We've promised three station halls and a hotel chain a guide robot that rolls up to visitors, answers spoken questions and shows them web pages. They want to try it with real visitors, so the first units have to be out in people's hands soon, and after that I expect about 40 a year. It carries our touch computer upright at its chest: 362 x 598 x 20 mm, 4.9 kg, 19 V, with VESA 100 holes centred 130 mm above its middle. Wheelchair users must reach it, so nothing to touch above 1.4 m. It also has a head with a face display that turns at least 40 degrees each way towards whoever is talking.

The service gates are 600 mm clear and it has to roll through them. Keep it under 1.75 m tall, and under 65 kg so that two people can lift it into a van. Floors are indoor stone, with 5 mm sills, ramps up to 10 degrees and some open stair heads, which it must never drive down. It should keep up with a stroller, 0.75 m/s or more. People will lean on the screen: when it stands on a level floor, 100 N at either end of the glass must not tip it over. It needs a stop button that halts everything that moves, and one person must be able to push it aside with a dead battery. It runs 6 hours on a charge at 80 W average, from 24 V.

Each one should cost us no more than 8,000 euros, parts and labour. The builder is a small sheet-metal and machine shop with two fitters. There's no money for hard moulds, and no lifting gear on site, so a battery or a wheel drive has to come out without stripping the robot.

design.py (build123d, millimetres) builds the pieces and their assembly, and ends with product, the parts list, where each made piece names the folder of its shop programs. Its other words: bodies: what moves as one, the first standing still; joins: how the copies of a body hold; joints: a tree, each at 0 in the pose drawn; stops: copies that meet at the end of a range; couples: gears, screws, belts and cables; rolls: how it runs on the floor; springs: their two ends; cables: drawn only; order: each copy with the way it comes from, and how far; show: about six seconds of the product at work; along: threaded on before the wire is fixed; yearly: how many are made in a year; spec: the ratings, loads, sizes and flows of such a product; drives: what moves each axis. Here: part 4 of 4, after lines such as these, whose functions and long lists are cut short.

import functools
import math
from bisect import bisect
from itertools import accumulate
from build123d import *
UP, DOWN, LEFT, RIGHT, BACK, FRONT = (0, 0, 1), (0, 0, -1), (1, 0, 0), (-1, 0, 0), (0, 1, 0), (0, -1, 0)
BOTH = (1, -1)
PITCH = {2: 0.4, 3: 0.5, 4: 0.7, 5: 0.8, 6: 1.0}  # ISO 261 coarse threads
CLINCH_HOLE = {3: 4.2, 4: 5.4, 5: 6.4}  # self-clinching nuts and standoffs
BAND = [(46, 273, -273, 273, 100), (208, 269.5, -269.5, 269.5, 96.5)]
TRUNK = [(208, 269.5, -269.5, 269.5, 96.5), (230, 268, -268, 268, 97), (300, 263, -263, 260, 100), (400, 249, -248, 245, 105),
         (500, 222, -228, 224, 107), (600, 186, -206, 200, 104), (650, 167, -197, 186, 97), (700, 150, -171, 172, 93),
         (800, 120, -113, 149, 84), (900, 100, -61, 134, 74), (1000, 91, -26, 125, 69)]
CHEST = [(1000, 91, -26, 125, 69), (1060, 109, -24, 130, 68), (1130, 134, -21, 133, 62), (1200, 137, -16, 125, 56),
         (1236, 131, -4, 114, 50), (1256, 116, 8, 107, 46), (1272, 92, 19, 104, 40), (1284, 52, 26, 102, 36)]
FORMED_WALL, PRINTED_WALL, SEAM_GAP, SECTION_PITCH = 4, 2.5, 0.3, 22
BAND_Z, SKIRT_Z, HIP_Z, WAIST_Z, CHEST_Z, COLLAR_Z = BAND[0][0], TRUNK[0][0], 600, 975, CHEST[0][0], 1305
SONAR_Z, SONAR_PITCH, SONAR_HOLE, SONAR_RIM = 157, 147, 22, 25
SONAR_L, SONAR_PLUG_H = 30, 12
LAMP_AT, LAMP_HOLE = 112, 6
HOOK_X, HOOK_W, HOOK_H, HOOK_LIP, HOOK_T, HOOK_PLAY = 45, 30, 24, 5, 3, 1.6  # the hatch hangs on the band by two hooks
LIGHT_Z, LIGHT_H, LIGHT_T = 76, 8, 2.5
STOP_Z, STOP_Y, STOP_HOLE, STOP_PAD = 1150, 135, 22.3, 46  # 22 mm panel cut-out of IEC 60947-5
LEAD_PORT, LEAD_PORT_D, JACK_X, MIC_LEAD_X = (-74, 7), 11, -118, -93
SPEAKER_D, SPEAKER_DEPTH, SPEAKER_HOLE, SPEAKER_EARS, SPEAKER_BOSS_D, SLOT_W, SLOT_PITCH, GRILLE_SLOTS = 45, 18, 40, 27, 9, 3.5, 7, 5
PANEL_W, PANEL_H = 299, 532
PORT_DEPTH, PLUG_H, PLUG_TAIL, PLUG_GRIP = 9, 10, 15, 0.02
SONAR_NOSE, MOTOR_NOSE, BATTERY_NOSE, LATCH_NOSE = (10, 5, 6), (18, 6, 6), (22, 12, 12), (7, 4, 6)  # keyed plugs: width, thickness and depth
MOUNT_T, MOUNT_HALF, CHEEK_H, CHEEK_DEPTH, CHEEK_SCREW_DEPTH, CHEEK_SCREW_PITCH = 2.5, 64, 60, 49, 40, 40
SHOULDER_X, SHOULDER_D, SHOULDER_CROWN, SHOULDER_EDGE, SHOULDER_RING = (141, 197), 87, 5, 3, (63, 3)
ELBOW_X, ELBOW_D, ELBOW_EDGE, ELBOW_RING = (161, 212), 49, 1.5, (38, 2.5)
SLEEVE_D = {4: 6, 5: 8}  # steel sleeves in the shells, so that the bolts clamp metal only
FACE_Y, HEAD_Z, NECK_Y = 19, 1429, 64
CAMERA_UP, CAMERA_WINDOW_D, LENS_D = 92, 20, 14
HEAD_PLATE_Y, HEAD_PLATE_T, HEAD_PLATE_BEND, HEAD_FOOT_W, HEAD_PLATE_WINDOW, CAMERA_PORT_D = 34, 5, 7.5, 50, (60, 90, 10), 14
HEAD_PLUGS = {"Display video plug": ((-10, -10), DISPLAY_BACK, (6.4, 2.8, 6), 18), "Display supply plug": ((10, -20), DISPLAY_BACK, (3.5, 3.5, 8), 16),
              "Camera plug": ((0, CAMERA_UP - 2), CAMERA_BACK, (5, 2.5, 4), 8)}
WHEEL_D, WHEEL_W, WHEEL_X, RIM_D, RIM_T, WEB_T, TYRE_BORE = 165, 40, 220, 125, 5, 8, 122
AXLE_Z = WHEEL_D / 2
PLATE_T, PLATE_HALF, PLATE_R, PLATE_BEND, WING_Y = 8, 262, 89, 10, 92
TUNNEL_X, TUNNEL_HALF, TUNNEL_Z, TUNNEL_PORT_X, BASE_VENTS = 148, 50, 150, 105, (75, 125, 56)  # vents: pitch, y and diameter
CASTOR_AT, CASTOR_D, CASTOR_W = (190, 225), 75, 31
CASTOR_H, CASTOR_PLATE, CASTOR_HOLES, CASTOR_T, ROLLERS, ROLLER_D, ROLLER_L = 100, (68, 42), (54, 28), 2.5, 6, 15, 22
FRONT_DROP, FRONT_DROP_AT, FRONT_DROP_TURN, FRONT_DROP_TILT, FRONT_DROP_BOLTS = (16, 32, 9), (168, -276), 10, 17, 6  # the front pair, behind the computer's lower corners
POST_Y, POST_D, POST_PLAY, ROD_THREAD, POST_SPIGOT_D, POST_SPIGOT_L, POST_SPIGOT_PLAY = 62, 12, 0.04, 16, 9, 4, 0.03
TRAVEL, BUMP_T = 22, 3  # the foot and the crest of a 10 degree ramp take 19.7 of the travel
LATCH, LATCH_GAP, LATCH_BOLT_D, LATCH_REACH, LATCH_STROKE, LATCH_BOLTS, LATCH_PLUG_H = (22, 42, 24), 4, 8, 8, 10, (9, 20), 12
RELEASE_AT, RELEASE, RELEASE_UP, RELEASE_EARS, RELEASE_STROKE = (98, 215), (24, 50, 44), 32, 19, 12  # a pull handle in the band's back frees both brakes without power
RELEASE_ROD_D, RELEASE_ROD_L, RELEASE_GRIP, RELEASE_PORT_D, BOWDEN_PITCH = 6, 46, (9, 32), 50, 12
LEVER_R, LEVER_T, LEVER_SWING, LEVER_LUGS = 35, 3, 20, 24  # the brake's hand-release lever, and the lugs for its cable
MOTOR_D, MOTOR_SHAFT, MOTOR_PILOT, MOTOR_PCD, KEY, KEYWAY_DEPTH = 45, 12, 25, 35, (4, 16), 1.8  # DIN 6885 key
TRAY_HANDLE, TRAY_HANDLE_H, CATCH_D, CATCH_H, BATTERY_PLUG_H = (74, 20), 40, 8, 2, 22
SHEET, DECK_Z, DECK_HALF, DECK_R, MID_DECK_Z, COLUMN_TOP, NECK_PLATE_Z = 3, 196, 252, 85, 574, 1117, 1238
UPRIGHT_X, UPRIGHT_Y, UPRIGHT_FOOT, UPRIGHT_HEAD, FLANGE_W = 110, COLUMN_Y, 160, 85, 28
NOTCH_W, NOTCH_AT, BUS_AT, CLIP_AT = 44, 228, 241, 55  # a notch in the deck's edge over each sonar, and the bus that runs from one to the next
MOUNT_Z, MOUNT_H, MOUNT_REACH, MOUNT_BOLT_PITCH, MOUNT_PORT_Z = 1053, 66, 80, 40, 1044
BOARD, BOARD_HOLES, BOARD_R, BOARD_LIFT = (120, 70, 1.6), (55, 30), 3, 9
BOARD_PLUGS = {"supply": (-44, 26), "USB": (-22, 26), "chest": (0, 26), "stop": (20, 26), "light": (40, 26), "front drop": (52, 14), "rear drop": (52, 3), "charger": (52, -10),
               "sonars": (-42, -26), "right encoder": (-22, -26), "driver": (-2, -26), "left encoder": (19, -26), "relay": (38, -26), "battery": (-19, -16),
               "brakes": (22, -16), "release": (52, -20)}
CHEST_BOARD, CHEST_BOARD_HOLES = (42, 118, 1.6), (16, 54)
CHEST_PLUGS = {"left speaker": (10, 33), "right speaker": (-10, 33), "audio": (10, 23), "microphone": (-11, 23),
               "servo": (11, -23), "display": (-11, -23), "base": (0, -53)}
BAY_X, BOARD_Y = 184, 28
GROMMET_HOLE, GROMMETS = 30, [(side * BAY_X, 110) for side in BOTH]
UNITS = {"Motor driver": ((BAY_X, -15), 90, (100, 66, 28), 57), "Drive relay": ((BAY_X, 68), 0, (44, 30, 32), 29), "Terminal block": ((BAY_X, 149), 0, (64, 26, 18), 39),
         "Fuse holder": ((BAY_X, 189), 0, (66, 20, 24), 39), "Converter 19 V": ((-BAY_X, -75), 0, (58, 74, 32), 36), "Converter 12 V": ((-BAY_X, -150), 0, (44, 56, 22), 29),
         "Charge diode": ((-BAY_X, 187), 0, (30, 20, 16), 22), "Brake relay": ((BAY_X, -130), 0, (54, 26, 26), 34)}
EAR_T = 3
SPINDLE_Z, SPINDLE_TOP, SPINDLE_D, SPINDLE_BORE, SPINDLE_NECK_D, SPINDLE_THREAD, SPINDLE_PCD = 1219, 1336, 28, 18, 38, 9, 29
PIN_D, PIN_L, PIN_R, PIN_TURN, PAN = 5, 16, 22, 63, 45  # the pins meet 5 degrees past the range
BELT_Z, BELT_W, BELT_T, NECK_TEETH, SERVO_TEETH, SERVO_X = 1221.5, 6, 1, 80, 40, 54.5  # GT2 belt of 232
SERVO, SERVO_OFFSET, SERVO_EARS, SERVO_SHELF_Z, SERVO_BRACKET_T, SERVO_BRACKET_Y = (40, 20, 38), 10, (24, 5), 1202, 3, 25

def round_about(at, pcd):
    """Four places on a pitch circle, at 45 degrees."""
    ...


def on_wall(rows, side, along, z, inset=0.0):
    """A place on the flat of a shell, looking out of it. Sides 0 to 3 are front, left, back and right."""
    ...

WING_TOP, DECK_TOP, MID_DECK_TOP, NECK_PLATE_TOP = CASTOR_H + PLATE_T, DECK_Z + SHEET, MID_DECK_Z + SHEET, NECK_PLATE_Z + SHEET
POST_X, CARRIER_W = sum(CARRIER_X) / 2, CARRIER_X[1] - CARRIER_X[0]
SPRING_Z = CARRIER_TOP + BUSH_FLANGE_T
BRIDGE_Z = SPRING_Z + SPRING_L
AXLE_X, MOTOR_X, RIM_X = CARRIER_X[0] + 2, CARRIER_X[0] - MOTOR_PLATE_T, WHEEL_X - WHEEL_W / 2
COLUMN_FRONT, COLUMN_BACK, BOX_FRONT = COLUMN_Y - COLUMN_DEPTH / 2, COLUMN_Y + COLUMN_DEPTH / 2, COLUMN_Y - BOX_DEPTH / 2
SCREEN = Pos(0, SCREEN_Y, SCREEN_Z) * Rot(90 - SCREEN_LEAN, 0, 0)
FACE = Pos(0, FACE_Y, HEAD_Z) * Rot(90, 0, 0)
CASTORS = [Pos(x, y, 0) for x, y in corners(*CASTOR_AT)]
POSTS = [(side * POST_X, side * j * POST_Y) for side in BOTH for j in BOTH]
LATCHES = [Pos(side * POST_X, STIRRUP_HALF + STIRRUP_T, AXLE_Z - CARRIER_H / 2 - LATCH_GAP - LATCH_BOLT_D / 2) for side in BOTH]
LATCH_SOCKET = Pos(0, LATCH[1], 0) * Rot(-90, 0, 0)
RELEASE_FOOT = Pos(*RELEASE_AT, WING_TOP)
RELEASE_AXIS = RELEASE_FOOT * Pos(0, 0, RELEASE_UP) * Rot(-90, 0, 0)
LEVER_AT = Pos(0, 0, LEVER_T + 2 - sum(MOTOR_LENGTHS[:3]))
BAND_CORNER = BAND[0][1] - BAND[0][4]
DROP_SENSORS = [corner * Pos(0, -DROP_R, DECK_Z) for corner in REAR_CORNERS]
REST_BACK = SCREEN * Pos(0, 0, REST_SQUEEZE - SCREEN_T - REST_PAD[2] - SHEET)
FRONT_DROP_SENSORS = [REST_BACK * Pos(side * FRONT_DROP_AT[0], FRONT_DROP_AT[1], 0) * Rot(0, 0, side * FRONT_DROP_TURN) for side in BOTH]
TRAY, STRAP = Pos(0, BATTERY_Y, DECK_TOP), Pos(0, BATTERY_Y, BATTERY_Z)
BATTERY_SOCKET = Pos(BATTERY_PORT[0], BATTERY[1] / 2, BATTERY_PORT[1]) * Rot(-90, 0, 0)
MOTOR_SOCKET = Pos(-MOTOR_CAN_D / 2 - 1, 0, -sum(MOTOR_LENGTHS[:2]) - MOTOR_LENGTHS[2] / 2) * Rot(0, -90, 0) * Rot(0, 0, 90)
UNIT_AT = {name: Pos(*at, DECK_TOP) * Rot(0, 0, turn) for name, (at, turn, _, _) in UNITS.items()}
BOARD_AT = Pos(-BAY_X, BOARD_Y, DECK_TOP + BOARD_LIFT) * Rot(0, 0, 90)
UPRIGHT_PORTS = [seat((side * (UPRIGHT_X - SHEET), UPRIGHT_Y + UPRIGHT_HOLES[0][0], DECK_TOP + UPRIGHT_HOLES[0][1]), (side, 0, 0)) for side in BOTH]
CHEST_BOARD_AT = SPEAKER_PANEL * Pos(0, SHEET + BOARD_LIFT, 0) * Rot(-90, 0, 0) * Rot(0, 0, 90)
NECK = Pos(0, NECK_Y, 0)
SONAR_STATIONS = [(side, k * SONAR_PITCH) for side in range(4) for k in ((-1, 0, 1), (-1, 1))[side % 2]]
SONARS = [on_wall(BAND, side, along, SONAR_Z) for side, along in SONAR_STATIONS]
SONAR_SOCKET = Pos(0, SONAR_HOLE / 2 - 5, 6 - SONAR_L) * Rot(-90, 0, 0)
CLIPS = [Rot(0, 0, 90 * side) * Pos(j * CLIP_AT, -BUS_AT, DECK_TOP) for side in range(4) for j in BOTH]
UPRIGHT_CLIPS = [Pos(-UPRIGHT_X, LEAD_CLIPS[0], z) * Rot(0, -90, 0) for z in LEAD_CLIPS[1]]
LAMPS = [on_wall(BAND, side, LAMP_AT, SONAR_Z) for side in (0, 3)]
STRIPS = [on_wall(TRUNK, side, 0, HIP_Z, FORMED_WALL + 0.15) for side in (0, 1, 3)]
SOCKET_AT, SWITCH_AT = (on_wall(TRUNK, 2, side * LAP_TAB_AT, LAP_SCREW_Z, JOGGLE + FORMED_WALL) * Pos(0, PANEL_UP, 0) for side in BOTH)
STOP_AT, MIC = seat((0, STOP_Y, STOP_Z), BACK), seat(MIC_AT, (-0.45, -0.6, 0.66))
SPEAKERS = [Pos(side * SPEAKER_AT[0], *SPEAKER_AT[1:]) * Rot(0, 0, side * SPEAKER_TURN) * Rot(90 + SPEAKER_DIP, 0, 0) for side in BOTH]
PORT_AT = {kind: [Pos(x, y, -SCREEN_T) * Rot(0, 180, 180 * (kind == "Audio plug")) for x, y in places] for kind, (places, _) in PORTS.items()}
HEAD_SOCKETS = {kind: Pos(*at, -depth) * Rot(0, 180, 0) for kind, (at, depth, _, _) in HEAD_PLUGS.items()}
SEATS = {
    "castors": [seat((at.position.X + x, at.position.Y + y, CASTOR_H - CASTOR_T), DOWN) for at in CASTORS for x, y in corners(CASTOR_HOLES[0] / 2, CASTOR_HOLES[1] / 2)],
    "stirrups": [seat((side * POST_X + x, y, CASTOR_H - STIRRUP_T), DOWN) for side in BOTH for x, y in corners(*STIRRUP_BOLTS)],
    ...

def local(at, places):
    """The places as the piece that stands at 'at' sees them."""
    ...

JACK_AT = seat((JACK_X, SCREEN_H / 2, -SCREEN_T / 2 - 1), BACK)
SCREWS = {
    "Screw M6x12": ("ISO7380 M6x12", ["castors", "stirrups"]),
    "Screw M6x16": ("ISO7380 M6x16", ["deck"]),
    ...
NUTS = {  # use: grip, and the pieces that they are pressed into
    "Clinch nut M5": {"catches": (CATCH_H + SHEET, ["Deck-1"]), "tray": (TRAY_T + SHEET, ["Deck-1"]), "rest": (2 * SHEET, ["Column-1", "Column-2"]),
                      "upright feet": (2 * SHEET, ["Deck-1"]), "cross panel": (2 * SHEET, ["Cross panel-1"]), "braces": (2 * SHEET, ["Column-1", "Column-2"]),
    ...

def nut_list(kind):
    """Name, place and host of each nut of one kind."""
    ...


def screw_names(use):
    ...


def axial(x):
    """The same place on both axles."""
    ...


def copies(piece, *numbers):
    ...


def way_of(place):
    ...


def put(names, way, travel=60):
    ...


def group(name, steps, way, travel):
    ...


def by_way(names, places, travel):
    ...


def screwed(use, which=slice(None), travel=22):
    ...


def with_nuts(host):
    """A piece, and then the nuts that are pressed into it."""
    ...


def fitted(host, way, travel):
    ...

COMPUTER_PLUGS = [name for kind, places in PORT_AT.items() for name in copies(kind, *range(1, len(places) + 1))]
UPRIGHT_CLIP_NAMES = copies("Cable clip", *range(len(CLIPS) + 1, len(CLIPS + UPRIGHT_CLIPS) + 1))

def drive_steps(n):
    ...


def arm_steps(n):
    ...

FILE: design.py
def order():
    """The chassis stands on trestles until its drives are in. The chest's back stays open until all leads are plugged. The battery and the hatch go in last, and come out alone."""
    # The head's three leads are threaded up through the mount, the chest box and the spindle by their small plugs, the video lead first.
    # "wound": the closed belt is slipped over its pulleys before the servo is drawn back in its slots, and the strips are stuck along their shells
    four = range(1, 5)
    deck = [*with_nuts("Deck-1"), put(copies("Harness grommet", 5, 6), UP, 10), put([f"{name}-1" for name in UNITS], UP), *screwed("units"), put("Controller board-1", UP), *screwed("board"),
            put(copies("Catch sleeve", 1, 2), UP, 10), *screwed("catches"), put(copies("Cable clip", *range(1, len(CLIPS) + 1)), UP, 10),
            put(copies("Drop sensor", 1, 2), DOWN), *screwed("drop sensors")]
    rest = [{"put": ["Screen rest-1"]}, put("Rest pad-1", way_of(SCREEN), 10), put(copies("Front drop sensor", 1, 2), [-v for v in way_of(SCREEN)], 20), *screwed("front drop sensors")]
    uprights = [step for n, out in ((1, LEFT), (2, RIGHT)) for step in group(f"upright {n}", [*with_nuts(f"Upright-{n}"), put(f"Harness grommet-{n + 2}", out, 10)], UP, 60)]
    column = [*with_nuts("Mid deck-1"), put("Harness grommet-1", UP, 10), *fitted("Column-1", UP, 60), *fitted("Column-2", UP, 60), *screwed("column feet"),
              put("Column brace-1", BACK), put("Column brace-2", FRONT), *screwed("braces")]
    servo = [*with_nuts("Servo bracket-1"), {"put": ["Servo-1", "Servo output-1"], "path": [[0, 0, 5], [0, 0, 27], [0, 60, 0]]}, *screwed("servo"), put("Servo pulley-1", UP, 6), *screwed("servo pulley")]
    housing = [{"put": ["Neck housing-1"]}, put(copies("Stop pin", 1, 2), UP, 20), put(["Neck bearing outer ring-2", "Neck bearing inner ring-2"], DOWN), put("Neck spacer-1", DOWN),
               put(["Neck bearing outer ring-1", "Neck bearing inner ring-1"], DOWN)]
    neck = [*with_nuts("Neck plate-1"), *group("neck housing", housing, UP, 20), *screwed("housing"), *group("spindle", [{"put": ["Neck spindle-1"]}, put("Stop pin-3", BACK, 20)], UP, 80),
            put("Neck pulley-1", DOWN), *screwed("neck pulley"), *group("servo", servo, DOWN, 70), *screwed("servo bracket"), {"put": ["Belt-1"], "in_place": "wound"}]
    panel = [*with_nuts("Speaker panel-1"), put("Chest board-1", BACK), *screwed("chest board")]
    chest_front = [*with_nuts("Chest front-1"), put("Microphone-1", [-v for v in way_of(MIC)], 12),
                   *by_way(copies("Speaker", 1, 2), [at * Rot(180, 0, 0) for at in SPEAKERS], 30), *screwed("speakers")]
    chest_back = [{"put": ["Chest back-1"]}, put("Stop button-1", BACK), put("Stop button nut-1", FRONT)]
    hatch = [{"put": ["Hatch-1"]}, put(copies("Hatch hook", 1, 2), FRONT, 20), {"put": ["Hatch trim-1"], "in_place": "wound"}]
    skirt = [{"put": ["Skirt-1"]}, *by_way(copies("Lap strip", 1, 2, 3), [at * Rot(180, 0, 0) for at in STRIPS], 20)]
    computer = [{"put": ["Computer case-1", "Computer glass-1", "Computer panel-1"]}, put("Screen bracket-1", [-v for v in way_of(SCREEN)]), *screwed("VESA"),
                put("Audio plug-1", [-v for v in way_of(SCREEN)], 20)]
    battery = [{"put": ["Battery tray-1"]}, put(copies("Stud M5", *four), DOWN, 14), put("Battery-1", UP), put("Battery pad-1", UP), put("Battery strap-1", UP, 100), put(copies("Lock nut M5", *four), UP, 14)]
    sonars = range(1, len(SONARS) + 1)
    up_the_glass, off_the_glass = Plane(SCREEN).y_dir, Plane(SCREEN).z_dir
    return [
        {"put": ["Base plate-1"]}, put(copies("Tunnel grommet", 1, 2), UP, 14), put(copies("Standoff", *range(1, len(SEATS["standoff feet"]) + 1)), UP), *screwed("standoff feet"),
        put(["Release housing-1", "Release handle-1"], UP), *screwed("release"),
        *(put([f"Castor fork-{k}", f"Castor wheel-{k}"], DOWN) for k in four), *screwed("castors", travel=CASTOR_H + 15),
        *group("deck", deck, UP, 60), *screwed("deck"), *uprights, *screwed("upright ends"), *screwed("upright feet"), put(UPRIGHT_CLIP_NAMES, RIGHT, 10),
        *group("left drive", drive_steps(1), DOWN, 200), *group("right drive", drive_steps(2), DOWN, 200), *screwed("stirrups"),
        *fitted("Cross panel-1", FRONT, 200), *screwed("cross panel"), *group("column", column, UP, 60), *screwed("mid deck"),
        *group("band", [{"put": ["Base band-1"]}, {"put": ["Light strip-1"], "in_place": "wound"}], UP, 1100), *screwed("band"),
        *by_way(copies("Sonar", *sonars), SONARS, 40), *by_way(copies("Lamp", 1, 2), LAMPS, 20), *by_way(copies("Sonar plug", *sonars), [at * SONAR_SOCKET for at in SONARS], 50),
        put("Main switch-1", way_of(SWITCH_AT)), put("Charging socket-1", way_of(SOCKET_AT)), put("Socket nut-1", [-v for v in way_of(SOCKET_AT)], 14),
        *group("skirt", skirt, UP, 950), *screwed("skirt"), {"put": ["Seam trim-1"], "in_place": "wound"},
        *group("hip", [{"put": ["Hip shell-1"]}, put("Waist ring-1", UP, 20), *fitted("Hatch bar-1", FRONT, 40)], UP, 580),
        *group("rest", rest, off_the_glass, 200), *screwed("rest", travel=220),
        *group("mount", [*with_nuts("Screen mount-1"), put("Grommet-1", FRONT, 10)], FRONT, 60), *screwed("mount"),
        *group("chest box", [*with_nuts("Chest box-1"), put("Harness grommet-2", UP, 10)], UP, 60), *screwed("chest box"), *group("neck", neck, UP, 120), *group("panel", panel, FRONT, 60), *screwed("speaker panel"),
        put("Shoulder shaft-1", LEFT), put("Shoulder shaft-2", RIGHT), *screwed("shafts"), *group("chest front", chest_front, FRONT, 160), *screwed("chest front"),
        *group("head plate", [{"put": ["Head plate-1"]}, put("Snap bush-1", UP, 12)], UP, 60), *screwed("head plate"), put(["Face display-1", "Camera-1"], FRONT), *screwed("display"), *screwed("camera"),
        put([f"{kind}-1" for kind in HEAD_PLUGS], BACK, 20),
        *fitted("Face bezel-1", FRONT, 40), *screwed("face"), put("Face mask-1", FRONT), put("Face seal-1", FRONT), put("Camera window-1", FRONT), put("Head dome-1", BACK, 120), *screwed("dome"),
        {"group": "computer", "steps": computer}, {"put": ["@computer"], "path": [list(up_the_glass * 10), list(off_the_glass * 120)]}, *screwed("cheeks"),
        put(COMPUTER_PLUGS[:-1], -off_the_glass, PORT_DEPTH + 2), put("Jack plug-1", up_the_glass, 20),
        put("Column tie-1", BACK), *screwed("tie"), *group("chest back", chest_back, BACK, 120), *screwed("chest back"),
        *arm_steps(1), *arm_steps(2), {"put": ["Scarf-1"], "in_place": "tied"},
        {"group": "battery", "steps": battery}, {"put": ["@battery"], "path": [[0, 20, 0], [0, 0, 28], [0, 500, 0]]},
        {"put": screw_names("tray"), "path": [[0, 0, TRAY_HANDLE_H + 15], [0, 300, 0]]}, {"put": ["Battery plug-1"], "path": [[0, 20, 0], [0, 0, 15], [0, 300, 0]]},
        {"group": "hatch", "steps": hatch}, {"put": ["@hatch"], "turn": {"at": [0, TRUNK[0][3], SKIRT_Z], "axis": RIGHT, "angle": 3}, "path": [[0, 0, HOOK_LIP + 1.5], [0, 120, 0]]},
        *screwed("hatch foot"), *screwed("hatch top"),
    ]

def thread(place, d, start, end, male=False, pitch=None):
    return {"male": male, "d": d, "pitch": pitch or PITCH[d], "from": list((place * Pos(0, 0, -start)).position), "to": list((place * Pos(0, 0, -end)).position)}


def made(name, material, finish, **more):
    return {name: {"folder": name.lower().replace(" ", "_").replace("-", "_"), "material": material, "finish": finish, **more}}


def bought(name, what, finish, grams=None, **more):
    return {name: {"bought": what, "finish": finish, **({"grams": grams} if grams else {}), **more}}


WHITE, RED, BLACK = "#f4f4f2 paint", "#d0281e", "black plastic"
SHEET_ALU, BAR_ALU, STEEL = "aluminium 5052-H32", "aluminium 6061-T6", "mild steel S235"
GEARMOTOR = "brushless DC gear motor 57 mm, 24 V 72 W, 0.23 N m at 3000 rpm, planetary 30:1, with 24 V spring-applied brake of 0.2 N m, its hand-release lever, and encoder"
LATCH_NAME = "spring-extended solenoid bolt 24 V 4 W, continuous duty, with an 8 mm steel bolt and 10 mm of stroke"
RELEASE_NAME = "twist-to-lock T-handle pull control with two Bowden cables and a limit switch"
CASTOR, SERVO_NAME, COMPUTER = "fixed castor with a 75 mm double omni wheel, top plate, 40 kg", "digital servo 5 V, 1.5 N m, 200 degrees, with position sensor", "24 inch all-in-one touch computer 19 V 50 W, VESA 100"
DROP_SENSOR = "infrared time-of-flight floor sensor 5 V, range 1.2 m, 20 ms, switching output"
ORIGIN = Pos(0, 0, 0)

PIECES = {}
for entry in [
    *(made(name, "ABS", WHITE) for name in ("Base band", "Skirt", "Hatch", "Hip shell")),
    *(made(name, "PA12", WHITE) for name in ("Chest front", "Chest back", "Head dome", "Face bezel", "Shoulder cap", "Elbow cap")),
    *(made(f"{side} {name}", "PA12", WHITE) for side in ("Left", "Right") for name in ("shoulder", "elbow", "forearm", "hand")),
    made("Waist ring", "PA12", RED + " paint"), made("Hatch bar", "PA12", "white plastic"), made("Hatch hook", "PA12", "white plastic"), made("Lap strip", "ABS", "white plastic"),
    made("Face mask", "acrylic", "#f4f4f2 plastic"), made("Camera window", "acrylic", "#0c0c10 plastic"), made("Face seal", "rubber", RED + " rubber"),
    made("Hand pad", "rubber", "black rubber"), made("Rest pad", "rubber", "black rubber"), made("Battery pad", "foam", "black rubber"),
    *(made(name, STEEL, "black paint") for name in ("Base plate", "Battery tray", "Battery strap", "Screen mount", "Screen bracket")),
    *(made(name, STEEL, "zinc steel") for name in ("Motor plate", "Servo bracket", "Stirrup", "Bridge")),
    *(made(name, SHEET_ALU, "aluminium") for name in ("Deck", "Upright", "Cross panel", "Mid deck", "Column", "Column brace", "Column tie", "Screen rest", "Chest box", "Speaker panel", "Neck plate", "Head plate")),
    *(made(name, BAR_ALU, "aluminium") for name in ("Wheel carrier", "Wheel hub", "Standoff", "Axle spacer", "Bearing retainer", "Neck housing", "Neck spacer", "Neck spindle",
                                                   "Shoulder shaft", "Upper arm core", "Forearm core")),
    made("Guide post", "hardened shaft steel", "steel"), made("Axle", "steel C45", "blackened steel"),
    made("Suspension spring", "spring steel", "steel"), made("Controller board", "FR4", "green plastic"), made("Chest board", "FR4", "green plastic"),
    bought("Castor fork", CASTOR, "zinc steel", 150), bought("Castor wheel", CASTOR, "dark grey rubber", 150),
    bought("Latch", LATCH_NAME, "zinc steel", 120), bought("Latch bolt", LATCH_NAME, "steel", 15), bought("Latch plug", "keyed 2-pin plug", "white plastic", 1),
    bought("Release housing", RELEASE_NAME, BLACK, 90), bought("Release handle", RELEASE_NAME, "yellow plastic", 18),
    bought("Guide bush", "sealed linear ball bearing with square flange LMK12LUU, 12 x 21 x 57", "steel", 105),
    bought("Gearmotor", GEARMOTOR, "steel", 1550, threads=[thread(at, 4, 0, 9) for at in round_about(ORIGIN, MOTOR_PCD)]), bought("Gearmotor shaft", GEARMOTOR, "steel", 40),
    bought("Brake lever", GEARMOTOR, "zinc steel", 10),
    bought("Key", "parallel key DIN 6885 A 4x4x16", "steel"), bought("Circlip", "circlip DIN 471 20x1.2", "blackened steel", material="spring steel"),
    bought("Tyre", "solid polyurethane tyre, 90 Shore A, 165 x 40, stretched on a rim of 125", "black rubber", 400, material="rubber"),
    bought("Bump washer", "rubber washer 24 x 12 x 3", "black rubber", material="rubber"), bought("Bump sleeve", "polyurethane tube 16 x 11.5, cut to 44", "black rubber", material="rubber"),
    bought("Grommet", "rubber grommet for a 30 mm hole", "black rubber", material="rubber"), bought("Harness grommet", "rubber grommet for a 44 mm hole", "black rubber", material="rubber"),
    bought("Tunnel grommet", "rubber grommet for a 30 mm hole in 8 mm plate", "black rubber", material="rubber"), bought("Cable clip", "self-adhesive nylon cable clip, 5 mm", BLACK, 1, material="PA6"),
    bought("Snap bush", "nylon snap-in cable bush for a 16 mm hole", BLACK, 1, material="PA6"),
    *(bought(f"{joint} bearing {part} ring", f"BEARING {size}", "steel") for joint, size in (("Wheel", 6804), ("Neck", 6805)) for part in ("inner", "outer")),
    bought("Battery", "LiFePO4 battery pack 24 V 25 Ah with protection board (BMS), SMBus gauge, thermistor and a keyed socket", "#2060b0 plastic", 6250),
    bought("Battery plug", "keyed battery plug, two poles of 30 A, with charge and data pins", "yellow plastic", 20), bought("Motor plug", "keyed angled plug for motor, brake and encoder, 10 A", BLACK, 8),
    bought("Sonar plug", "keyed 4-pin plug", "white plastic", 1), bought("Supply plug", "angled DC plug 5.5 x 2.5", BLACK, 6), bought("USB plug", "angled USB-A plug", BLACK, 6),
    bought("Video plug", "angled HDMI plug", BLACK, 8), bought("Audio plug", "angled 3.5 mm jack plug", BLACK, 4),
    bought("Display video plug", "micro-HDMI plug (type D), on the head's end of a slim A-to-D lead", BLACK, 3), bought("Display supply plug", "DC plug 3.5 x 1.35", BLACK, 2),
    bought("Camera plug", "keyed 4-pin plug of 1 mm pitch, on the head's end of the camera's USB lead", "white plastic", 1),
    bought("Motor driver", "dual brushless motor driver 24 V 2 x 12 A, serial input", "black paint", 220), bought("Converter 19 V", "DC-DC converter 24 V to 19 V 5 A", "aluminium", 260),
    bought("Converter 12 V", "DC-DC converter 24 V to 12 V 3 A, current limited", "aluminium", 110), bought("Terminal block", "two-pole distribution terminal block 30 A", BLACK, 60),
    bought("Drive relay", "two-pole power relay, contacts 24 V 30 A, coil 12 V 1.8 W", BLACK, 70), bought("Fuse holder", "five-way blade fuse holder with fuses of 20, 7.5, 7.5, 3 and 2 A", BLACK, 60),
    bought("Brake relay", "module of two separate two-pole relays, contacts 24 V 2 A with varistors across the loads, coils 12 V 0.5 W each", BLACK, 40),
    bought("Charge diode", "ideal diode module 30 V 10 A", "aluminium", 20), bought("Drop sensor", f"{DROP_SENSOR}, on an angled foot", BLACK, 18),
    bought("Front drop sensor", f"{DROP_SENSOR}, in a flat case", "white plastic", 10),
    bought("Speaker", "enclosed loudspeaker 45 mm 4 ohm 3 W, with gasket", BLACK, 45),
    bought("Microphone", "electret microphone capsule 10 mm", BLACK, 2), bought("Sonar", "push-in ultrasonic range sensor 5 V, serial bus", "#202022 plastic", 14),
    bought("Lamp", "push-in LED indicator 6 mm 5 V", "#401418 plastic", 2), bought("Light strip", "self-adhesive blue LED strip 12 V 8 W", "#2030ff plastic", 70, flexible=True, material="silicone"),
    bought("Main switch", "round snap-in rocker switch 20 mm, 24 V 20 A", BLACK, 10),
    bought("Charging socket", "GX16 4-pin charging socket 30 V 7 A", "chrome", 16, threads=[thread(ORIGIN, 16, 0, 14, True, 1)]),
    bought("Socket nut", "panel nut M16x1", "chrome", 3, threads=[thread(ORIGIN, 16, 0, 3, pitch=1)]),
    bought("Stop button", "latching emergency stop button 22 mm, two NC contacts, 24 V 3 A", RED + " plastic", 45, threads=[thread(ORIGIN, 22, 0, 16, True, 1)]),
    bought("Stop button nut", "panel nut M22x1", BLACK, 3, threads=[thread(ORIGIN, 22, 0, 5, pitch=1)]),
    *(bought(name, f"self-adhesive trim strip 25 x 1.5, cut to {length}", RED + " plastic", grams, flexible=True, material="TPE")
      for name, length, grams in (("Seam trim", 1355, 60), ("Hatch trim", 635, 28))),
    bought("Computer case", COMPUTER, "#e8e8ea plastic", 2600, threads=[thread(at, 4, MOUNT_T, MOUNT_T + 9) for at in local(SCREEN, SEATS["VESA"])]),
    bought("Computer glass", COMPUTER, "#0a0a0c plastic", 400), bought("Computer panel", COMPUTER, "#7fa3b8 plastic", 1900), bought("Jack plug", "3.5 mm jack plug", BLACK, 4),
    bought("Face display", "8 inch LCD module with driver board and micro-HDMI socket, 12 V 4 W", "#f0dcc0 plastic", 220, threads=[thread(at, 3, HEAD_PLATE_T, HEAD_PLATE_T + 8) for at in local(FACE, SEATS["display"])]),
    bought("Camera", "USB camera module 2 MP, 5 V, M12 lens", BLACK, 15, threads=[thread(at, 3, HEAD_PLATE_T, HEAD_PLATE_T + 6.5) for at in local(FACE * Pos(0, CAMERA_UP, 0), SEATS["camera"])]),
    bought("Servo", SERVO_NAME, BLACK, 58), bought("Servo output", SERVO_NAME, "steel", 4, threads=[thread(Pos(0, 0, BELT_Z + 1 - SERVO_SHELF_Z), 3, 0, 8)]),
    bought("Neck pulley", "GT2 timing pulley, 80 teeth, bore 25", "aluminium", 45, threads=[thread(at, 4, -0.5, 5) for at in local(NECK * Pos(0, 0, BELT_Z), SEATS["neck pulley"])]),
    bought("Servo pulley", "GT2 timing pulley, 40 teeth, for a servo spline", "aluminium", 12), bought("Belt", "GT2 timing belt 232 x 6", "black rubber", 2, material="rubber"),
    *(bought(f"{joint} sleeve", f"steel spacer for M{d}, {SLEEVE_D[d]} x 2.5", "zinc steel") for joint, d in (("Shoulder", 5), ("Elbow", 4))),
    bought("Stop pin", "ISO2338 5x16", "steel"), bought("Scarf", "polyester scarf", "#b0186c fabric", 30, material="fabric"),
    *(bought(f"{joint} ring", f"ORING {size[0]}x{size[1]}", RED + " rubber") for joint, size in (("Shoulder", SHOULDER_RING), ("Elbow", ELBOW_RING))),
    *({kind: {"bought": size}} for kind, (size, _) in SCREWS.items()), *({f"Clinch nut M{d}": {"bought": f"CLINCH M{d}"}} for d in CLINCH_HOLE),
    *(bought(kind, SCREWS[kind][0], "blackened steel", material="bolt steel 23MnB4", threads=[thread(ORIGIN, d, 0, length, True)])
      for kind, d, length in (("Flanged screw M6x12", 6, 12), ("Flanged screw M5x10", 5, 10))),
    {"Stud M5": {"bought": "STUD M5x10"}, "Lock nut M5": {"bought": "ISO7040 M5"}}, bought("Catch sleeve", "steel spacer for M5, 8 x 2", "zinc steel"),
    {"Board standoff": {"bought": "STANDOFF M3x12"}, "Insert M4": {"bought": "INSERT M4x6"}, "Insert M3": {"bought": "INSERT M3x4"}},
]:
    PIECES.update(entry)

SIDES = list(enumerate(("left", "right"), 1))
CORNERS = list(enumerate(("rear left", "front left", "rear right", "front right"), 1))
BODIES = {"frame": [], "release handle": ["Release handle-1"]}
JOINTS = [{"name": "brake release", "type": "slide", "on": "frame", "moves": "release handle", "at": list(RELEASE_AXIS.position), "axis": BACK, "range": [0, RELEASE_STROKE],
           "holds_by": ["Release handle-1", "Release housing-1"]}]
for n, side in SIDES:
    pair, four, x = (2 * n - 1, 2 * n), slice(4 * n - 4, 4 * n), BOTH[n - 1]
    BODIES[f"{side} carrier"] = [*(f"{name}-{n}" for name in ("Wheel carrier", "Bearing retainer", "Motor plate", "Gearmotor", "Motor plug")), *copies("Guide bush", *pair), *screw_names("bushes")[8 * n - 8:8 * n],
                                 *copies("Wheel bearing outer ring", *pair), *screw_names("gearboxes")[four], *screw_names("motor plates")[four]]
    BODIES[f"{side} wheel"] = [*(f"{name}-{n}" for name in ("Axle", "Axle spacer", "Circlip", "Gearmotor shaft", "Key", "Wheel hub", "Tyre")),
                               *copies("Wheel bearing inner ring", *pair), *screw_names("hubs")[four]]
    BODIES[f"{side} bolt"], BODIES[f"{side} lever"] = [f"Latch bolt-{n}"], [f"Brake lever-{n}"]
    # A wheel drops below 0 only where the floor falls away under it.
    JOINTS += [{"name": f"{side} suspension", "type": "slide", "on": "frame", "moves": f"{side} carrier", "at": [x * POST_X, x * POST_Y, AXLE_Z], "axis": UP, "range": [-TRAVEL, TRAVEL],
                "after": {f"{side} latch": LATCH_STROKE}},
               {"name": f"{side} wheel", "type": "hinge", "on": f"{side} carrier", "moves": f"{side} wheel", "at": [x * WHEEL_X, 0, AXLE_Z], "axis": LEFT},
               {"name": f"{side} latch", "type": "slide", "on": "frame", "moves": f"{side} bolt", "at": list(LATCHES[n - 1].position), "axis": BACK, "range": [0, LATCH_STROKE]},
               {"name": f"{side} brake lever", "type": "hinge", "on": f"{side} carrier", "moves": f"{side} lever", "at": list((axial(MOTOR_X)[n - 1] * LEVER_AT).position), "axis": LEFT,
                "range": [0, LEVER_SWING]}]
for n, corner in CORNERS:
    x, y, _ = CASTORS[n - 1].position
    BODIES[f"{corner} castor"] = [f"Castor wheel-{n}"]
    JOINTS += [{"name": f"{corner} castor", "type": "hinge", "on": "frame", "moves": f"{corner} castor", "at": [x, y, CASTOR_D / 2], "axis": LEFT}]
BODIES["head"] = [*(f"{name}-1" for name in ("Neck spindle", "Neck spacer", "Neck pulley", "Head plate", "Snap bush", "Face display", "Camera", "Face bezel", "Face mask", "Face seal", "Camera window", "Head dome", *HEAD_PLUGS)),
                  "Stop pin-3", *copies("Neck bearing inner ring", 1, 2), *(name for name, _, host in nut_list("Insert M3") if host == "Face bezel-1"),
                  *(name for use in ("neck pulley", "head plate", "display", "camera", "face", "dome") for name in screw_names(use))]
BODIES["servo pulley"] = ["Servo output-1", "Servo pulley-1", *screw_names("servo pulley")]
JOINTS += [{"name": "neck", "type": "hinge", "on": "frame", "moves": "head", "at": [0, NECK_Y, NECK_PLATE_TOP + 20], "axis": UP, "range": [-PAN, PAN]},
           {"name": "neck servo", "type": "hinge", "on": "frame", "moves": "servo pulley", "at": [SERVO_X, NECK_Y, BELT_Z], "axis": UP}]

JOINS = [[name, host, "press"] for kind in NUTS for name, _, host in nut_list(kind)]
for k in range(1, 5):
    n = (k + 1) // 2
    JOINS += [[f"Stud M5-{k}", "Battery tray-1", "press"], [f"Wheel bearing outer ring-{k}", f"Wheel carrier-{n}", "press"], [f"Wheel bearing inner ring-{k}", f"Axle-{n}", "press"],
              [f"Bump sleeve-{k}", f"Guide post-{k}", "press"], [f"Bump washer-{k}", f"Stirrup-{n}", "glue"]]
for n, side in SIDES:
    arm = side.capitalize()
    JOINS += [[f"Tyre-{n}", f"Wheel hub-{n}", "press"], [f"Circlip-{n}", f"Axle-{n}", "snap"], [f"Key-{n}", f"Gearmotor shaft-{n}", "press"],
              [f"Neck bearing outer ring-{n}", "Neck housing-1", "press"], [f"Neck bearing inner ring-{n}", "Neck spindle-1", "press"], [f"Stop pin-{n}", "Neck housing-1", "press"],
              [f"Hand pad-{n}", f"{arm} hand-1", "glue"], [f"Lamp-{n}", "Base band-1", "snap"], [f"Hatch hook-{n}", "Hatch-1", "glue"],
              [f"Harness grommet-{n + 4}", "Deck-1", "snap"], [f"Tunnel grommet-{n}", "Base plate-1", "snap"], [f"Harness grommet-{n + 2}", f"Upright-{n}", "snap"],
              *([f"{joint} ring-{n}", other, "press"] for joint in ("Shoulder", "Elbow") for other in (f"{joint} cap-{n}", f"{arm} {joint.lower()}-1"))]
JOINS += [*([f"Sonar-{k + 1}", "Base band-1", "snap"] for k in range(len(SONARS))), ["Stop pin-3", "Neck spindle-1", "press"], ["Main switch-1", "Deck-1", "snap"],
          *([f"Cable clip-{k + 1}", "Deck-1", "glue"] for k in range(len(CLIPS))), *([name, "Upright-2", "glue"] for name in UPRIGHT_CLIP_NAMES),
          ["Light strip-1", "Base band-1", "glue"], ["Seam trim-1", "Skirt-1", "glue"], ["Hatch trim-1", "Hatch-1", "glue"], ["Hatch bar-1", "Hip shell-1", "glue"],
          *([name, "Skirt-1", "glue"] for name in copies("Lap strip", 1, 2, 3)), ["Waist ring-1", "Hip shell-1", "glue"],
          ["Face mask-1", "Face bezel-1", "glue"], ["Face seal-1", "Face bezel-1", "glue"], ["Camera window-1", "Face mask-1", "glue"], ["Microphone-1", "Chest front-1", "glue"],
          ["Rest pad-1", "Screen rest-1", "glue"], ["Battery pad-1", "Battery-1", "glue"], ["Grommet-1", "Screen mount-1", "snap"], ["Snap bush-1", "Head plate-1", "snap"],
          ["Harness grommet-1", "Mid deck-1", "snap"], ["Harness grommet-2", "Chest box-1", "snap"],
          ["Scarf-1", "Chest front-1", "rests"], ["Scarf-1", "Chest back-1", "rests"],  # it is knotted round the collar as well
          # The sockets' contact springs hold the plugs
          *([name, "Computer case-1", "press"] for name in ("Jack plug-1", *COMPUTER_PLUGS)), ["Battery plug-1", "Battery-1", "press"],
          ["Display video plug-1", "Face display-1", "press"], ["Display supply plug-1", "Face display-1", "press"], ["Camera plug-1", "Camera-1", "press"],
          *([f"Latch plug-{n}", f"Latch-{n}", "press"] for n, _ in SIDES),
          *([f"Motor plug-{n}", f"Gearmotor-{n}", "press"] for n, _ in SIDES), *([f"Sonar plug-{k + 1}", f"Sonar-{k + 1}", "press"] for k in range(len(SONARS)))]


def cable(d, finish, start, *rest):
    """A cable through points; its first and last are (point, direction), and a point that isn't on the frame is (body, point)."""
    stops = [start, *rest]
    bodies = [stop[0] if isinstance(stop[0], str) else "frame" for stop in stops]
    stops = [stop[1:] if isinstance(stop[0], str) else stop for stop in stops]
    points = [Vector(stop if len(stop) == 3 else stop[0]) for stop in stops]
    ways = [Vector(stop[1]) if len(stop) == 2 else (points[k] - points[k - 1]).normalized() + (points[k + 1] - points[k]).normalized() for k, stop in enumerate(stops)]
    return {"d": d, "finish": finish, "through": [[body, [round(v, 1) for v in point], [round(v, 3) for v in way.normalized()]] for body, point, way in zip(bodies, points, ways)]}


def spot(place):
    return tuple(place.position)


def turned(place, way):
    """A direction of the place, as the product sees it."""
    return tuple((place * Pos(*way)).position - place.position)


def terminal(name, across):
    _, width, height = UNITS[name][2]
    return spot(UNIT_AT[name] * Pos(across, width / 2 - 3.5, height / 2))


def plug(name):
    return spot(BOARD_AT * Pos(*BOARD_PLUGS[name], BOARD[2]))


def chest_plug(name):
    """The last two stops of a lead to the chest board."""
    return [(spot(CHEST_BOARD_AT * Pos(*CHEST_PLUGS[name], CHEST_BOARD[2] + up)), FRONT) for up in (14, 0)]


def lifted(point, z):
    return point[0], point[1], z


def reversed_way(stops):
    """The same stops, run from the other end."""
    return [(stop[0], tuple(-v for v in stop[1])) if len(stop) == 2 else stop for stop in stops[::-1]]


def over(a, b, top):
    """Up from one point, and down to another."""
    return [(a, UP), (lifted(a, top - 24), UP), ((a[0] + b[0]) / 2, (a[1] + b[1]) / 2, top), (lifted(b, top - 24), DOWN), (b, DOWN)]


def arch(d, finish, a, b, top):
    return cable(d, finish, *over(a, b, top))


def under_deck(a, side, lane):
    """From a terminal over to the grommet of its side, down through that, and off toward the middle. Fourteen lanes lie round the bore, and the rest within them."""
    r, turn = (15, 360 / 14 * lane) if lane < 14 else (6, 180 * lane + 90)
    dx, dy = r * math.cos(math.radians(turn)), r * math.sin(math.radians(turn))
    x, y = side * (BAY_X + dx), GROMMETS[0][1] + dy
    return [*over(a, (x, y, DECK_Z - 4), 262 + 3 * lane), ((x - side * 24, y, DECK_Z - 36 - dx), (-side, 0, 0))]


def crossing(d, finish, a, b, lane):
    """From a terminal on the left, under the deck, to one on the right."""
    return cable(d, finish, *under_deck(a, 1, lane), *reversed_way(under_deck(b, -1, lane)))


def into_deck(side, lane):
    """The same way down, for a lead that comes from elsewhere."""
    return under_deck((0, 0, 0), side, lane)[3:]


def through_upright(n, dy, dz):
    """The middle of an upright's grommet, run toward the left."""
    x, y, z = UPRIGHT_PORTS[n - 1].position
    return (x, y + dy, z + dz), LEFT


def riser(a, dy, dz, x, y, top):
    """From a terminal on the right in through the upright, up beside the battery's way, and through the mid deck and the column."""
    port = through_upright(2, dy, dz)
    _, port_y, port_z = port[0]
    return [(a, UP), (lifted(a, port_z - 26), UP), ((-UPRIGHT_X - 30, port_y - 12, port_z + 2), (1, 0.7, 0)), port, ((-82 - dz, port_y, port_z + 40), UP),
            ((x, y, MID_DECK_Z - 40), UP), ((x, y, MID_DECK_TOP), UP), ((x, y, top), UP)]


def from_battery(dx, dz):
    """From the battery's plug out through the left upright."""
    x, y, z = (STRAP * BATTERY_SOCKET * Pos(0, 0, BATTERY_PLUG_H)).position
    return [((x + dx, y, z + dz), BACK), ((x + dx + 8, y + 28, z + dz + 6), (0.6, 1, 0.4)), through_upright(1, -dx, 2 * dz)]


def to_computer(x, dz, kind, k=0):
    """Out through the mount and the chest shell, and in a slack loop under the cheeks to a plug on the computer's back."""
    z, tail = MOUNT_PORT_Z + dz, SCREEN * PORT_AT[kind][k] * Pos(0, -PLUG_TAIL, PLUG_H / 2)
    reach = tail.position.X
    return [((x, COLUMN_FRONT + 4, z), FRONT), ((x, CHEST[0][2] - 2, z), FRONT), ((x, -48 - dz, CHEST_Z + 14), DOWN),
            (((x + reach) / 2, -70, CHEST_Z - 10 - reach / 2.5), LEFT), (spot(tail), tuple(Plane(SCREEN).y_dir))]


def from_head(x, y):
    """Down through the hollow spindle; it twists from its top to just below its foot."""
    return ("head", (x, y, SPINDLE_TOP + 10), DOWN), ((x, y, SPINDLE_Z - 6), DOWN)


def on_band(side, along, z=SONAR_Z, inset=12):
    return spot(on_wall(BAND, side, along, z, inset))


def sonar_top(k, dx):
    return spot(SONARS[k] * SONAR_SOCKET * Pos(dx, 0, SONAR_PLUG_H))


def sonar_links():
    """A four-core bus that rises through each notch and runs in the clips to the next, and a pair of wires to each lamp."""
    links, z = [], DECK_TOP + 4.5
    for k, (side, a) in enumerate(SONAR_STATIONS):
        after = (k + 1) % len(SONARS)
        (next_side, b), here = SONAR_STATIONS[after], Rot(0, 0, 90 * side)
        there = Rot(0, 0, 90 * next_side)
        if (side, next_side) != (2, 3):
            corner = [spot(here * Pos(DECK_HALF - DECK_R, DECK_R - DECK_HALF, z) * Rot(0, 0, 45) * Pos(0, DECK_HALF - DECK_R - BUS_AT, 0))]
            clips = [(spot(here * Pos(x, -BUS_AT, z)), turned(here, LEFT)) for x in (-CLIP_AT, CLIP_AT) if a < x < b]
            links.append(cable(4.5, GREY, (sonar_top(k, 3), UP), (spot(here * Pos(a + 22, -BUS_AT - 2, z + 2)), turned(here, LEFT)), *(clips if side == next_side else corner),
                               (spot(there * Pos(b - 22, -BUS_AT - 2, z + 2)), turned(there, LEFT)), (sonar_top(after, -3), DOWN)))
    for side in (0, 3):
        inward = turned(Rot(0, 0, 90 * side), BACK)
        for finish, z in ((PLUS, SONAR_Z + 8), (WIRE, SONAR_Z + 11)):
            tag = SONAR_Z + (z - SONAR_Z - 9.5) * 0.8
            links.append(cable(1.5, finish, (on_band(side, LAMP_AT, tag, 14), inward), (on_band(side, SONAR_PITCH - SONAR_NOSE[0] / 2 - 2, z, SONAR_L - 6), turned(Rot(0, 0, 90 * side), LEFT))))
    return links


def motor_leads(n, side):
    """Power, brake and encoder leads of one drive; in the tunnel they lie in a loop that follows the suspension."""
    x, leads = BOTH[n - 1], []
    tail = axial(MOTOR_X)[n - 1] * MOTOR_SOCKET * Pos(0, -PLUG_TAIL, PLUG_H / 2)
    for d, finish, start, bay, lane, dy in ((6, WIRE, terminal("Motor driver", 20 + 12 * x), 1, 9 + n, 0), (4, GREY, terminal("Brake relay", -3.5 + 3.5 * x), 1, 11 + n, 6.5),
                                            (4, GREY, plug(f"{side} encoder"), -1, 9 + n, -6.5)):
        leads.append(cable(d, finish, *under_deck(start, bay, lane), (x * (TUNNEL_PORT_X + 14 * x * bay) + dy, TUNNEL_HALF + 26, DECK_Z - 18),
                           ((x * TUNNEL_PORT_X + dy, 26, DECK_Z - 14), FRONT), ((x * TUNNEL_PORT_X + dy, 0, TUNNEL_Z + PLATE_T / 2), DOWN), (x * (TUNNEL_PORT_X - 22) + dy / 2, -12 + dy, TUNNEL_Z - 26),
                           (f"{side} carrier", spot(Pos(0, dy, 0) * tail), (-x, 0, 0))))
    return leads


def latch_lead(n):
    """A pair from the brake relay, down through a vent of the base plate, and round into the latch from behind."""
    x, (pitch, y, _) = BOTH[n - 1], BASE_VENTS
    end = (LATCHES[n - 1] * LATCH_SOCKET * Pos(0, 0, LATCH_PLUG_H)).position
    return cable(4, GREY, *under_deck(terminal("Brake relay", 10.5 + 3.5 * x), 1, 13 + n), ((x * (pitch + 14), y + 10, WING_TOP + 12), DOWN), ((x * (pitch + 14), y + 10, CASTOR_H - 6), DOWN),
                 ((end.X - x * 30, end.Y + 26, end.Z + 4), (x, 0, 0)), (tuple(end), FRONT))


def bowden(n, side):
    """From the handle's housing down through a vent of the base plate, in a bow that follows the suspension, to the rear lug of a brake; its wire goes on to the lever."""
    x, (pitch, y, _) = BOTH[n - 1], BASE_VENTS
    start = (RELEASE_FOOT * Pos(x * BOWDEN_PITCH / 2, -RELEASE[1] / 2 - 8, RELEASE_UP)).position
    tip = (axial(MOTOR_X)[n - 1] * LEVER_AT * Pos(LEVER_R, 0, LEVER_T / 2)).position
    vent = ((pitch - 1.5 + 3.5 * x, y - 6 + 4 * x, CASTOR_H + PLATE_T / 2), (-0.65, 0.15 * x - 0.45, -1))
    return cable(4, WIRE, ("release handle", tuple(start + Vector(0, RELEASE[1] / 2, 0)), FRONT), (tuple(start), FRONT), vent, (tip.X + 16, 85 + 9 * x, tip.Z + 8),
                 (f"{side} carrier", (tip.X, LEVER_LUGS + 2, tip.Z), FRONT), (f"{side} lever", tuple(tip), FRONT))


def drop_leads():
    """The two sensors of each end are wired in series, so that a broken lead reads as a drop."""
    rear = lambda k, dx: (spot(DROP_SENSORS[k] * Pos(dx, 6, -8)), turned(DROP_SENSORS[k], BACK))
    front = lambda k, dx: [(spot(FRONT_DROP_SENSORS[k] * Pos(dx, FRONT_DROP[1] / 2 - 4, -FRONT_DROP[2] / 2)), turned(FRONT_DROP_SENSORS[k], BACK)),
                           (spot(REST_BACK * Pos(BOTH[k] * (FRONT_DROP_AT[0] - 24), FRONT_DROP_AT[1] + 20 - BOTH[k] * dx, -3)), (-BOTH[k], 0, 0)),
                           (spot(REST_BACK * Pos(BOTH[k] * (FRONT_DROP_AT[0] - 70), FRONT_DROP_AT[1] - BOTH[k] * dx, -3)), (-BOTH[k], 0, 0))]
    return [cable(3, GREY, rear(0, 0), ((TUNNEL_X, BAND_CORNER, DECK_Z - 10), RIGHT), ((-TUNNEL_X, BAND_CORNER, DECK_Z - 10), RIGHT), *reversed_way([rear(1, -3)])),
            cable(3, GREY, *under_deck(plug("rear drop"), -1, 12), (-TUNNEL_X, 130, DECK_Z - 34), *reversed_way([rear(1, 3)])),
            cable(3, GREY, *front(0, -2), *reversed_way(front(1, 2))),
            cable(3, GREY, *front(1, -2), ((-85, -125, HIP_Z + 30), (-0.3, 0.7, -1)), *((spot(at * Pos(0, 0, 4.5)), DOWN) for at in UPRIGHT_CLIPS),
                  (-UPRIGHT_X - 40, 10, 290), (lifted(plug("front drop"), 250), DOWN), (plug("front drop"), DOWN))]


def head_end(kind):
    """Where a lead leaves its plug in the head."""
    return "head", spot(FACE * HEAD_SOCKETS[kind] * Pos(0, 0, HEAD_PLUGS[kind][3])), BACK


def outside_lead(start, dx):
    """From the computer's top in under the scarf, and down to the chest board."""
    x, y = LEAD_PORT[0] + dx, LEAD_PORT[1]
    return cable(2.5, WIRE, (tuple(start), tuple(Plane(SCREEN).y_dir)), ((start.X + x) / 2 - 8, -9, 1275 + dx), ((x, y, 1256), DOWN), ((x, y, NECK_PLATE_Z - 4), DOWN),
                 (-62 + dx, 20, 1200), (-38 + dx, 52, 1160), *chest_plug("audio"))


def speaker_lead(n, side):
    """From the loudspeaker's can round the rear edge of the chest box's floor, to the chest board."""
    x, at = BOTH[n - 1], SPEAKERS[n - 1]
    return cable(2.5, WIRE, (spot(at * Pos(0, 0, -SPEAKER_DEPTH)), turned(at, DOWN)), ((x * 66, 58, 1092), BACK), ((x * 62, COLUMN_BACK + 10, COLUMN_TOP), UP),
                 ((x * 52, 84, 1138), FRONT), (x * 22 - 18, 52 + 4 * x, 1140 - 4 * x), *chest_plug(f"{side} speaker"))


WIRE, PLUS, GREY = "black rubber", "red rubber", "grey rubber"
SWITCH_TAGS = [spot(SWITCH_AT * Pos(side * 3, 8, -18)) for side in BOTH]
SOCKET_TAGS = {name: (spot(SOCKET_AT * Pos(x, y, -14)), FRONT) for name, x, y in (("plus", 3, -2), ("minus", -3, -2), ("loop", 0, 3))}
# Where each wire is clamped on the terminal block and on the fuse holder
PLUS_BUS = {name: terminal("Terminal block", x) for name, x in (("switch", -25), ("drives", -19), ("branches", -13))}
MINUS_BUS = {name: terminal("Terminal block", x) for name, x in (("frame", -5), ("charger", 0), ("brakes", 5), ("12 V", 9.5), ("19 V", 14), ("drives", 19), ("pack", 25))}
FUSES = {name: terminal("Fuse holder", 7 * (k - 3.5)) for k, name in enumerate(("charge out", "charge in", "12 V", "19 V", "brakes", "branches", "main out", "main in"))}

# Supply rails
#   24 V: battery (25 Ah, 30 A peak), 20 A fuse, main switch, terminal block, and the minus from there back to the pack, all in 4 mm2. Each thinner branch has a fuse of its own.
#   Charging, 1.5 mm2: socket, diode, 7.5 A fuse, the pack's protection board, and back by the terminal block's minus to the socket; the diode keeps the socket's pins dead.
#     A loop in the charger's plug across the socket's other two pins holds the drive relay off, and the controller reads it. It reads the pack's charge and heat over SMBus.
#   24 V drives, 4 mm2: terminal block, first pole of the drive relay (30 A), motor driver (2 x 12 A), and back to the terminal block; three 1.5 mm2 cores and the Hall leads
#     to each motor (4 A, 9 A peak).
#   24 V brakes, 0.5 mm2: 2 A fuse, second pole of the drive relay, brake relay, a pair to each brake (0.25 A) and to each latch (0.17 A), and back through the brake relay's
#     other pole to the terminal block. The brake relay has its own output on the controller, which sets brakes and latches whenever the robot stands.
#     The latches' pairs come from a second relay in its case, which is fed through the first and has an output of its own, by the third core of the same lead.
#     It draws the latches only to cross sills and ramp feet, and where the robot has lost its place.
#     They hold 6 N m a wheel, against 4 on a 10 degree ramp. The release handle frees the brakes without power, and its switch holds the drive relay off.
#   19 V, 5 A: 7.5 A fuse and a return in 1 mm2, converter, chest computer (2.7 A).
#   12 V, 3 A: 3 A fuse and a return in 0.5 mm2, converter, controller board, which feeds the light strip (0.7 A) and the chest board, and through that the face display (0.35 A).
#   12 V behind the stop button, 0.8 A: one of its contacts feeds the coils of all three relays and, by the fifth core of the chest board's lead, the neck servo's converter.
#     It thus cuts all three drives and sets the brakes, whatever the programs do. The controller reads the other contact; the computer stays on.
#   5 V, 1 A, on the controller board: both encoders (an input each), the front and the rear pair of drop sensors (an input each), and the bus of ten sonars and two lamps.
#   5 V, 2 A, twice on the chest board: one for the neck servo alone (1.2 A peak; it has its own position sensor), one for the loudspeakers' amplifier and the microcontroller.
#   Data: USB from the computer to the controller and the camera, video to the face display, a serial line from the controller to the chest board and to the driver.
CABLES = [
    # Pack, main fuse and switch
    cable(5, PLUS, *from_battery(-8, 0), (160, 162, 270), (FUSES["main in"], DOWN)),
    cable(5, WIRE, *from_battery(8, 0), (176, 128, 268), (MINUS_BUS["pack"], DOWN)),
    cable(3, GREY, *from_battery(0, -3), (150, 116, 272), *into_deck(1, 9), *reversed_way(under_deck(plug("battery"), -1, 9))),
    arch(5, PLUS, SWITCH_TAGS[0], FUSES["main out"], 296),

    arch(5, PLUS, SWITCH_TAGS[1], PLUS_BUS["switch"], 304),
    arch(5, PLUS, PLUS_BUS["branches"], FUSES["branches"], 262),
    arch(3, "green rubber", MINUS_BUS["frame"], spot(UNIT_AT["Terminal block"] * Pos(UNITS["Terminal block"][3], 0, EAR_T)), 246),  # bonds the frame to the minus, under the block's own screw
    # Charging
    cable(4, PLUS, SOCKET_TAGS["plus"], (-116, 224, 268), (-156, 210, 268), (terminal("Charge diode", 6), DOWN)),
    crossing(4, PLUS, FUSES["charge in"], terminal("Charge diode", -6), 4),
    cable(4, PLUS, *from_battery(0, 3), (146, 150, 272), (FUSES["charge out"], DOWN)),
    cable(4, WIRE, *under_deck(MINUS_BUS["charger"], 1, 5), *reversed_way([SOCKET_TAGS["minus"], (-106, 224, 274), (-152, 165, 282), *into_deck(-1, 5)])),
    cable(3, GREY, SOCKET_TAGS["loop"], (-110, 222, 284), (-150, 170, 300), (lifted(plug("charger"), 256), DOWN), (plug("charger"), DOWN)),
    # Drives
    arch(5, PLUS, PLUS_BUS["drives"], terminal("Drive relay", -14), 256),
    arch(5, PLUS, terminal("Drive relay", -7), terminal("Motor driver", -20), 260),
    arch(5, WIRE, MINUS_BUS["drives"], terminal("Motor driver", -32), 320),
    crossing(4, GREY, terminal("Motor driver", -6), plug("driver"), 6),
    crossing(3, GREY, terminal("Drive relay", 14), plug("relay"), 7),
    # Brakes and latches
    arch(2.1, PLUS, FUSES["brakes"], terminal("Drive relay", 0), 314),
    arch(2.1, PLUS, terminal("Drive relay", 7), terminal("Brake relay", -21), 272),
    arch(2.1, WIRE, MINUS_BUS["brakes"], terminal("Brake relay", -14), 326),
    crossing(3, GREY, terminal("Brake relay", 21), plug("brakes"), 8),
    *(latch_lead(n) for n, _ in SIDES),
    *(bowden(n, side) for n, side in SIDES),
    cable(3, GREY, *under_deck(plug("release"), -1, 14), ((40, 160, WING_TOP + 44), LEFT), (spot(RELEASE_FOOT * Pos(-RELEASE[0] / 2, -RELEASE[1] / 2 + 6, RELEASE_UP)), LEFT)),
    # Converters
    crossing(3, PLUS, FUSES["19 V"], terminal("Converter 19 V", -20), 2),
    crossing(3, WIRE, MINUS_BUS["19 V"], terminal("Converter 19 V", -10), 3),
    crossing(2.1, PLUS, FUSES["12 V"], terminal("Converter 12 V", -14), 0),
    crossing(2.1, WIRE, MINUS_BUS["12 V"], terminal("Converter 12 V", -6), 1),
    arch(4, WIRE, terminal("Converter 12 V", 10), plug("supply"), 290),
    # Motors, sensors and light
    *(lead for n, side in SIDES for lead in motor_leads(n, side)),
    *drop_leads(),
    arch(4.5, GREY, plug("sonars"), sonar_top(SONAR_STATIONS.index((3, -SONAR_PITCH)), -3), 256),
    *sonar_links(),
    cable(3, WIRE, *under_deck(plug("light"), -1, 13), (-150, 170, 150), (-146, 236, 130), (on_band(2, 146, WING_TOP, FORMED_WALL + 2.8), DOWN), (on_band(2, 146, LIGHT_Z + LIGHT_H, FORMED_WALL + 1.8), DOWN)),
    # Chest and head
    cable(5, WIRE, *riser(terminal("Converter 19 V", 14), -6, -6, -6, 48, 1005), *to_computer(-5, -5, "Supply plug")),
    cable(4, GREY, *riser(plug("USB"), -6, 6, 6, 48, 1005), *to_computer(5, -5, "USB plug")),
    cable(5.5, WIRE, *riser(plug("chest"), 6, -6, 0, 58, 1000), ((12, 56, COLUMN_TOP), UP), *chest_plug("base")),
    cable(4, PLUS, *riser(plug("stop"), 6, 6, 12, 66, 980), ((9, 68, COLUMN_TOP + 3), UP), ((3, STOP_Y - 42, STOP_Z), BACK)),
    cable(4, GREY, head_end("Display video plug"), ("head", (-8, NECK_Y + 4, HEAD_Z - 30), DOWN), *from_head(-4, NECK_Y - 2), ((-4, NECK_Y - 6, COLUMN_TOP), DOWN),
          ((-5, 44, 1074), DOWN), *to_computer(-5, 5, "Video plug")),
    cable(3.5, WIRE, head_end("Camera plug"), ("head", (4, NECK_Y - 2, HEAD_Z + 55), DOWN), *from_head(4, NECK_Y - 2), ((4, NECK_Y - 6, COLUMN_TOP), DOWN),
          ((5, 44, 1074), DOWN), *to_computer(5, 5, "USB plug", 1)),
    cable(3, PLUS, head_end("Display supply plug"), ("head", (8, NECK_Y + 4, HEAD_Z - 42), DOWN), *from_head(0, NECK_Y + 4), (10, 64, 1172), *chest_plug("display")),
    cable(3, GREY, ((SERVO_X - 20, NECK_Y, SERVO_SHELF_Z + 13 - SERVO[2]), DOWN), *chest_plug("servo")),
    *(speaker_lead(n, side) for n, side in SIDES),
    cable(2.5, WIRE, (spot(MIC * Pos(0, 0, -11)), turned(MIC, DOWN)), (-66, 28, 1248), (-46, 14, 1247), ((-36, 7, NECK_PLATE_Z - 6), DOWN), (-34, 22, 1202), (-28, 50, 1180), *chest_plug("microphone")),
    outside_lead((SCREEN * JACK_AT * Pos(0, 0, 28)).position, -2),
    outside_lead((SCREEN * PORT_AT["Audio plug"][0] * Pos(0, -PLUG_TAIL, PLUG_H / 2)).position, 2),
]


def latches(drawn):
    return {"move": {f"{side} latch": drawn for _, side in SIDES}, "seconds": 0.1}


product = {
    "name": "Reception guide robot with chest computer",
    "yearly": 40,
    "pieces": PIECES,
    "bodies": BODIES,
    "joins": JOINS,
    "joints": JOINTS,
    "stops": [stop for n, side in SIDES for stop in ({"joint": f"{side} suspension", "at": -TRAVEL, "between": [f"Wheel carrier-{n}", f"Bump washer-{2 * n}"]},
                                                      {"joint": f"{side} suspension", "at": TRAVEL, "between": [f"Guide bush-{2 * n}", f"Bump sleeve-{2 * n}"]})],
    "springs": [{"copy": f"Suspension spring-{k + 1}", "from": [f"{SIDES[k // 2][1]} carrier", [x, y, SPRING_Z]], "to": ["frame", [x, y, BRIDGE_Z]]} for k, (x, y) in enumerate(POSTS)],
    "couples": [{"follows": "neck servo", "drive": "neck", "between": ["Servo pulley-1", "Neck pulley-1"], "belt": "Belt-1"},
                *({"follows": f"{side} brake lever", "drive": "brake release", "ratio": LEVER_SWING / RELEASE_STROKE, "cable": True} for _, side in SIDES)],
    "drives": [*({"joint": f"{side} wheel", "by": [f"Gearmotor-{n}", f"Gearmotor shaft-{n}"], "rated": 5.5, "peak": 12, "speed": 600, "brake": True} for n, side in SIDES),
               *({"joint": f"{side} latch", "by": [f"Latch-{n}", f"Latch bolt-{n}"], "rated": 2, "peak": 2, "speed": 200} for n, side in SIDES),
               {"joint": "neck", "by": ["Servo-1", "Servo output-1"], "rated": 1, "peak": 2, "speed": 90}],  # the belt sets the neck's peak
    "rolls": {"along": FRONT, "wheels": [*([f"{side} wheel", f"Tyre-{n}"] for n, side in SIDES), *([f"{corner} castor", f"Castor wheel-{n}"] for n, corner in CORNERS)]},
    "cables": CABLES,
    "order": order(),
    # It rolls here as over a sill, with its bolts drawn
    "show": [latches(LATCH_STROKE), {"move": {"roll": 500}, "seconds": 1.5}, latches(0), {"light": True, "move": {"neck": PAN}, "seconds": 0.8}, {"move": {"neck": -PAN}, "seconds": 1.3},
             {"move": {"neck": 0}, "seconds": 0.7}, latches(LATCH_STROKE), {"move": {"roll": 0}, "seconds": 1.5}, latches(0)],
    "spec": {"size": [2 * BAND[0][1], 2 * BAND[0][1], 1550], "grams": 57000,
             "volts": 24, "watts": 80, "run_hours": 6, "mates": [["Screen bracket-1", "VESA 100"]],
             # A guest leans on either end of the glass.
             "loads": [{"on": "Computer panel-1", "newtons": 100, "way": list(-Plane(SCREEN).z_dir), "at": list((SCREEN * Pos(0, side * (PANEL_H / 2 - 20), 0)).position)} for side in BOTH]},
}
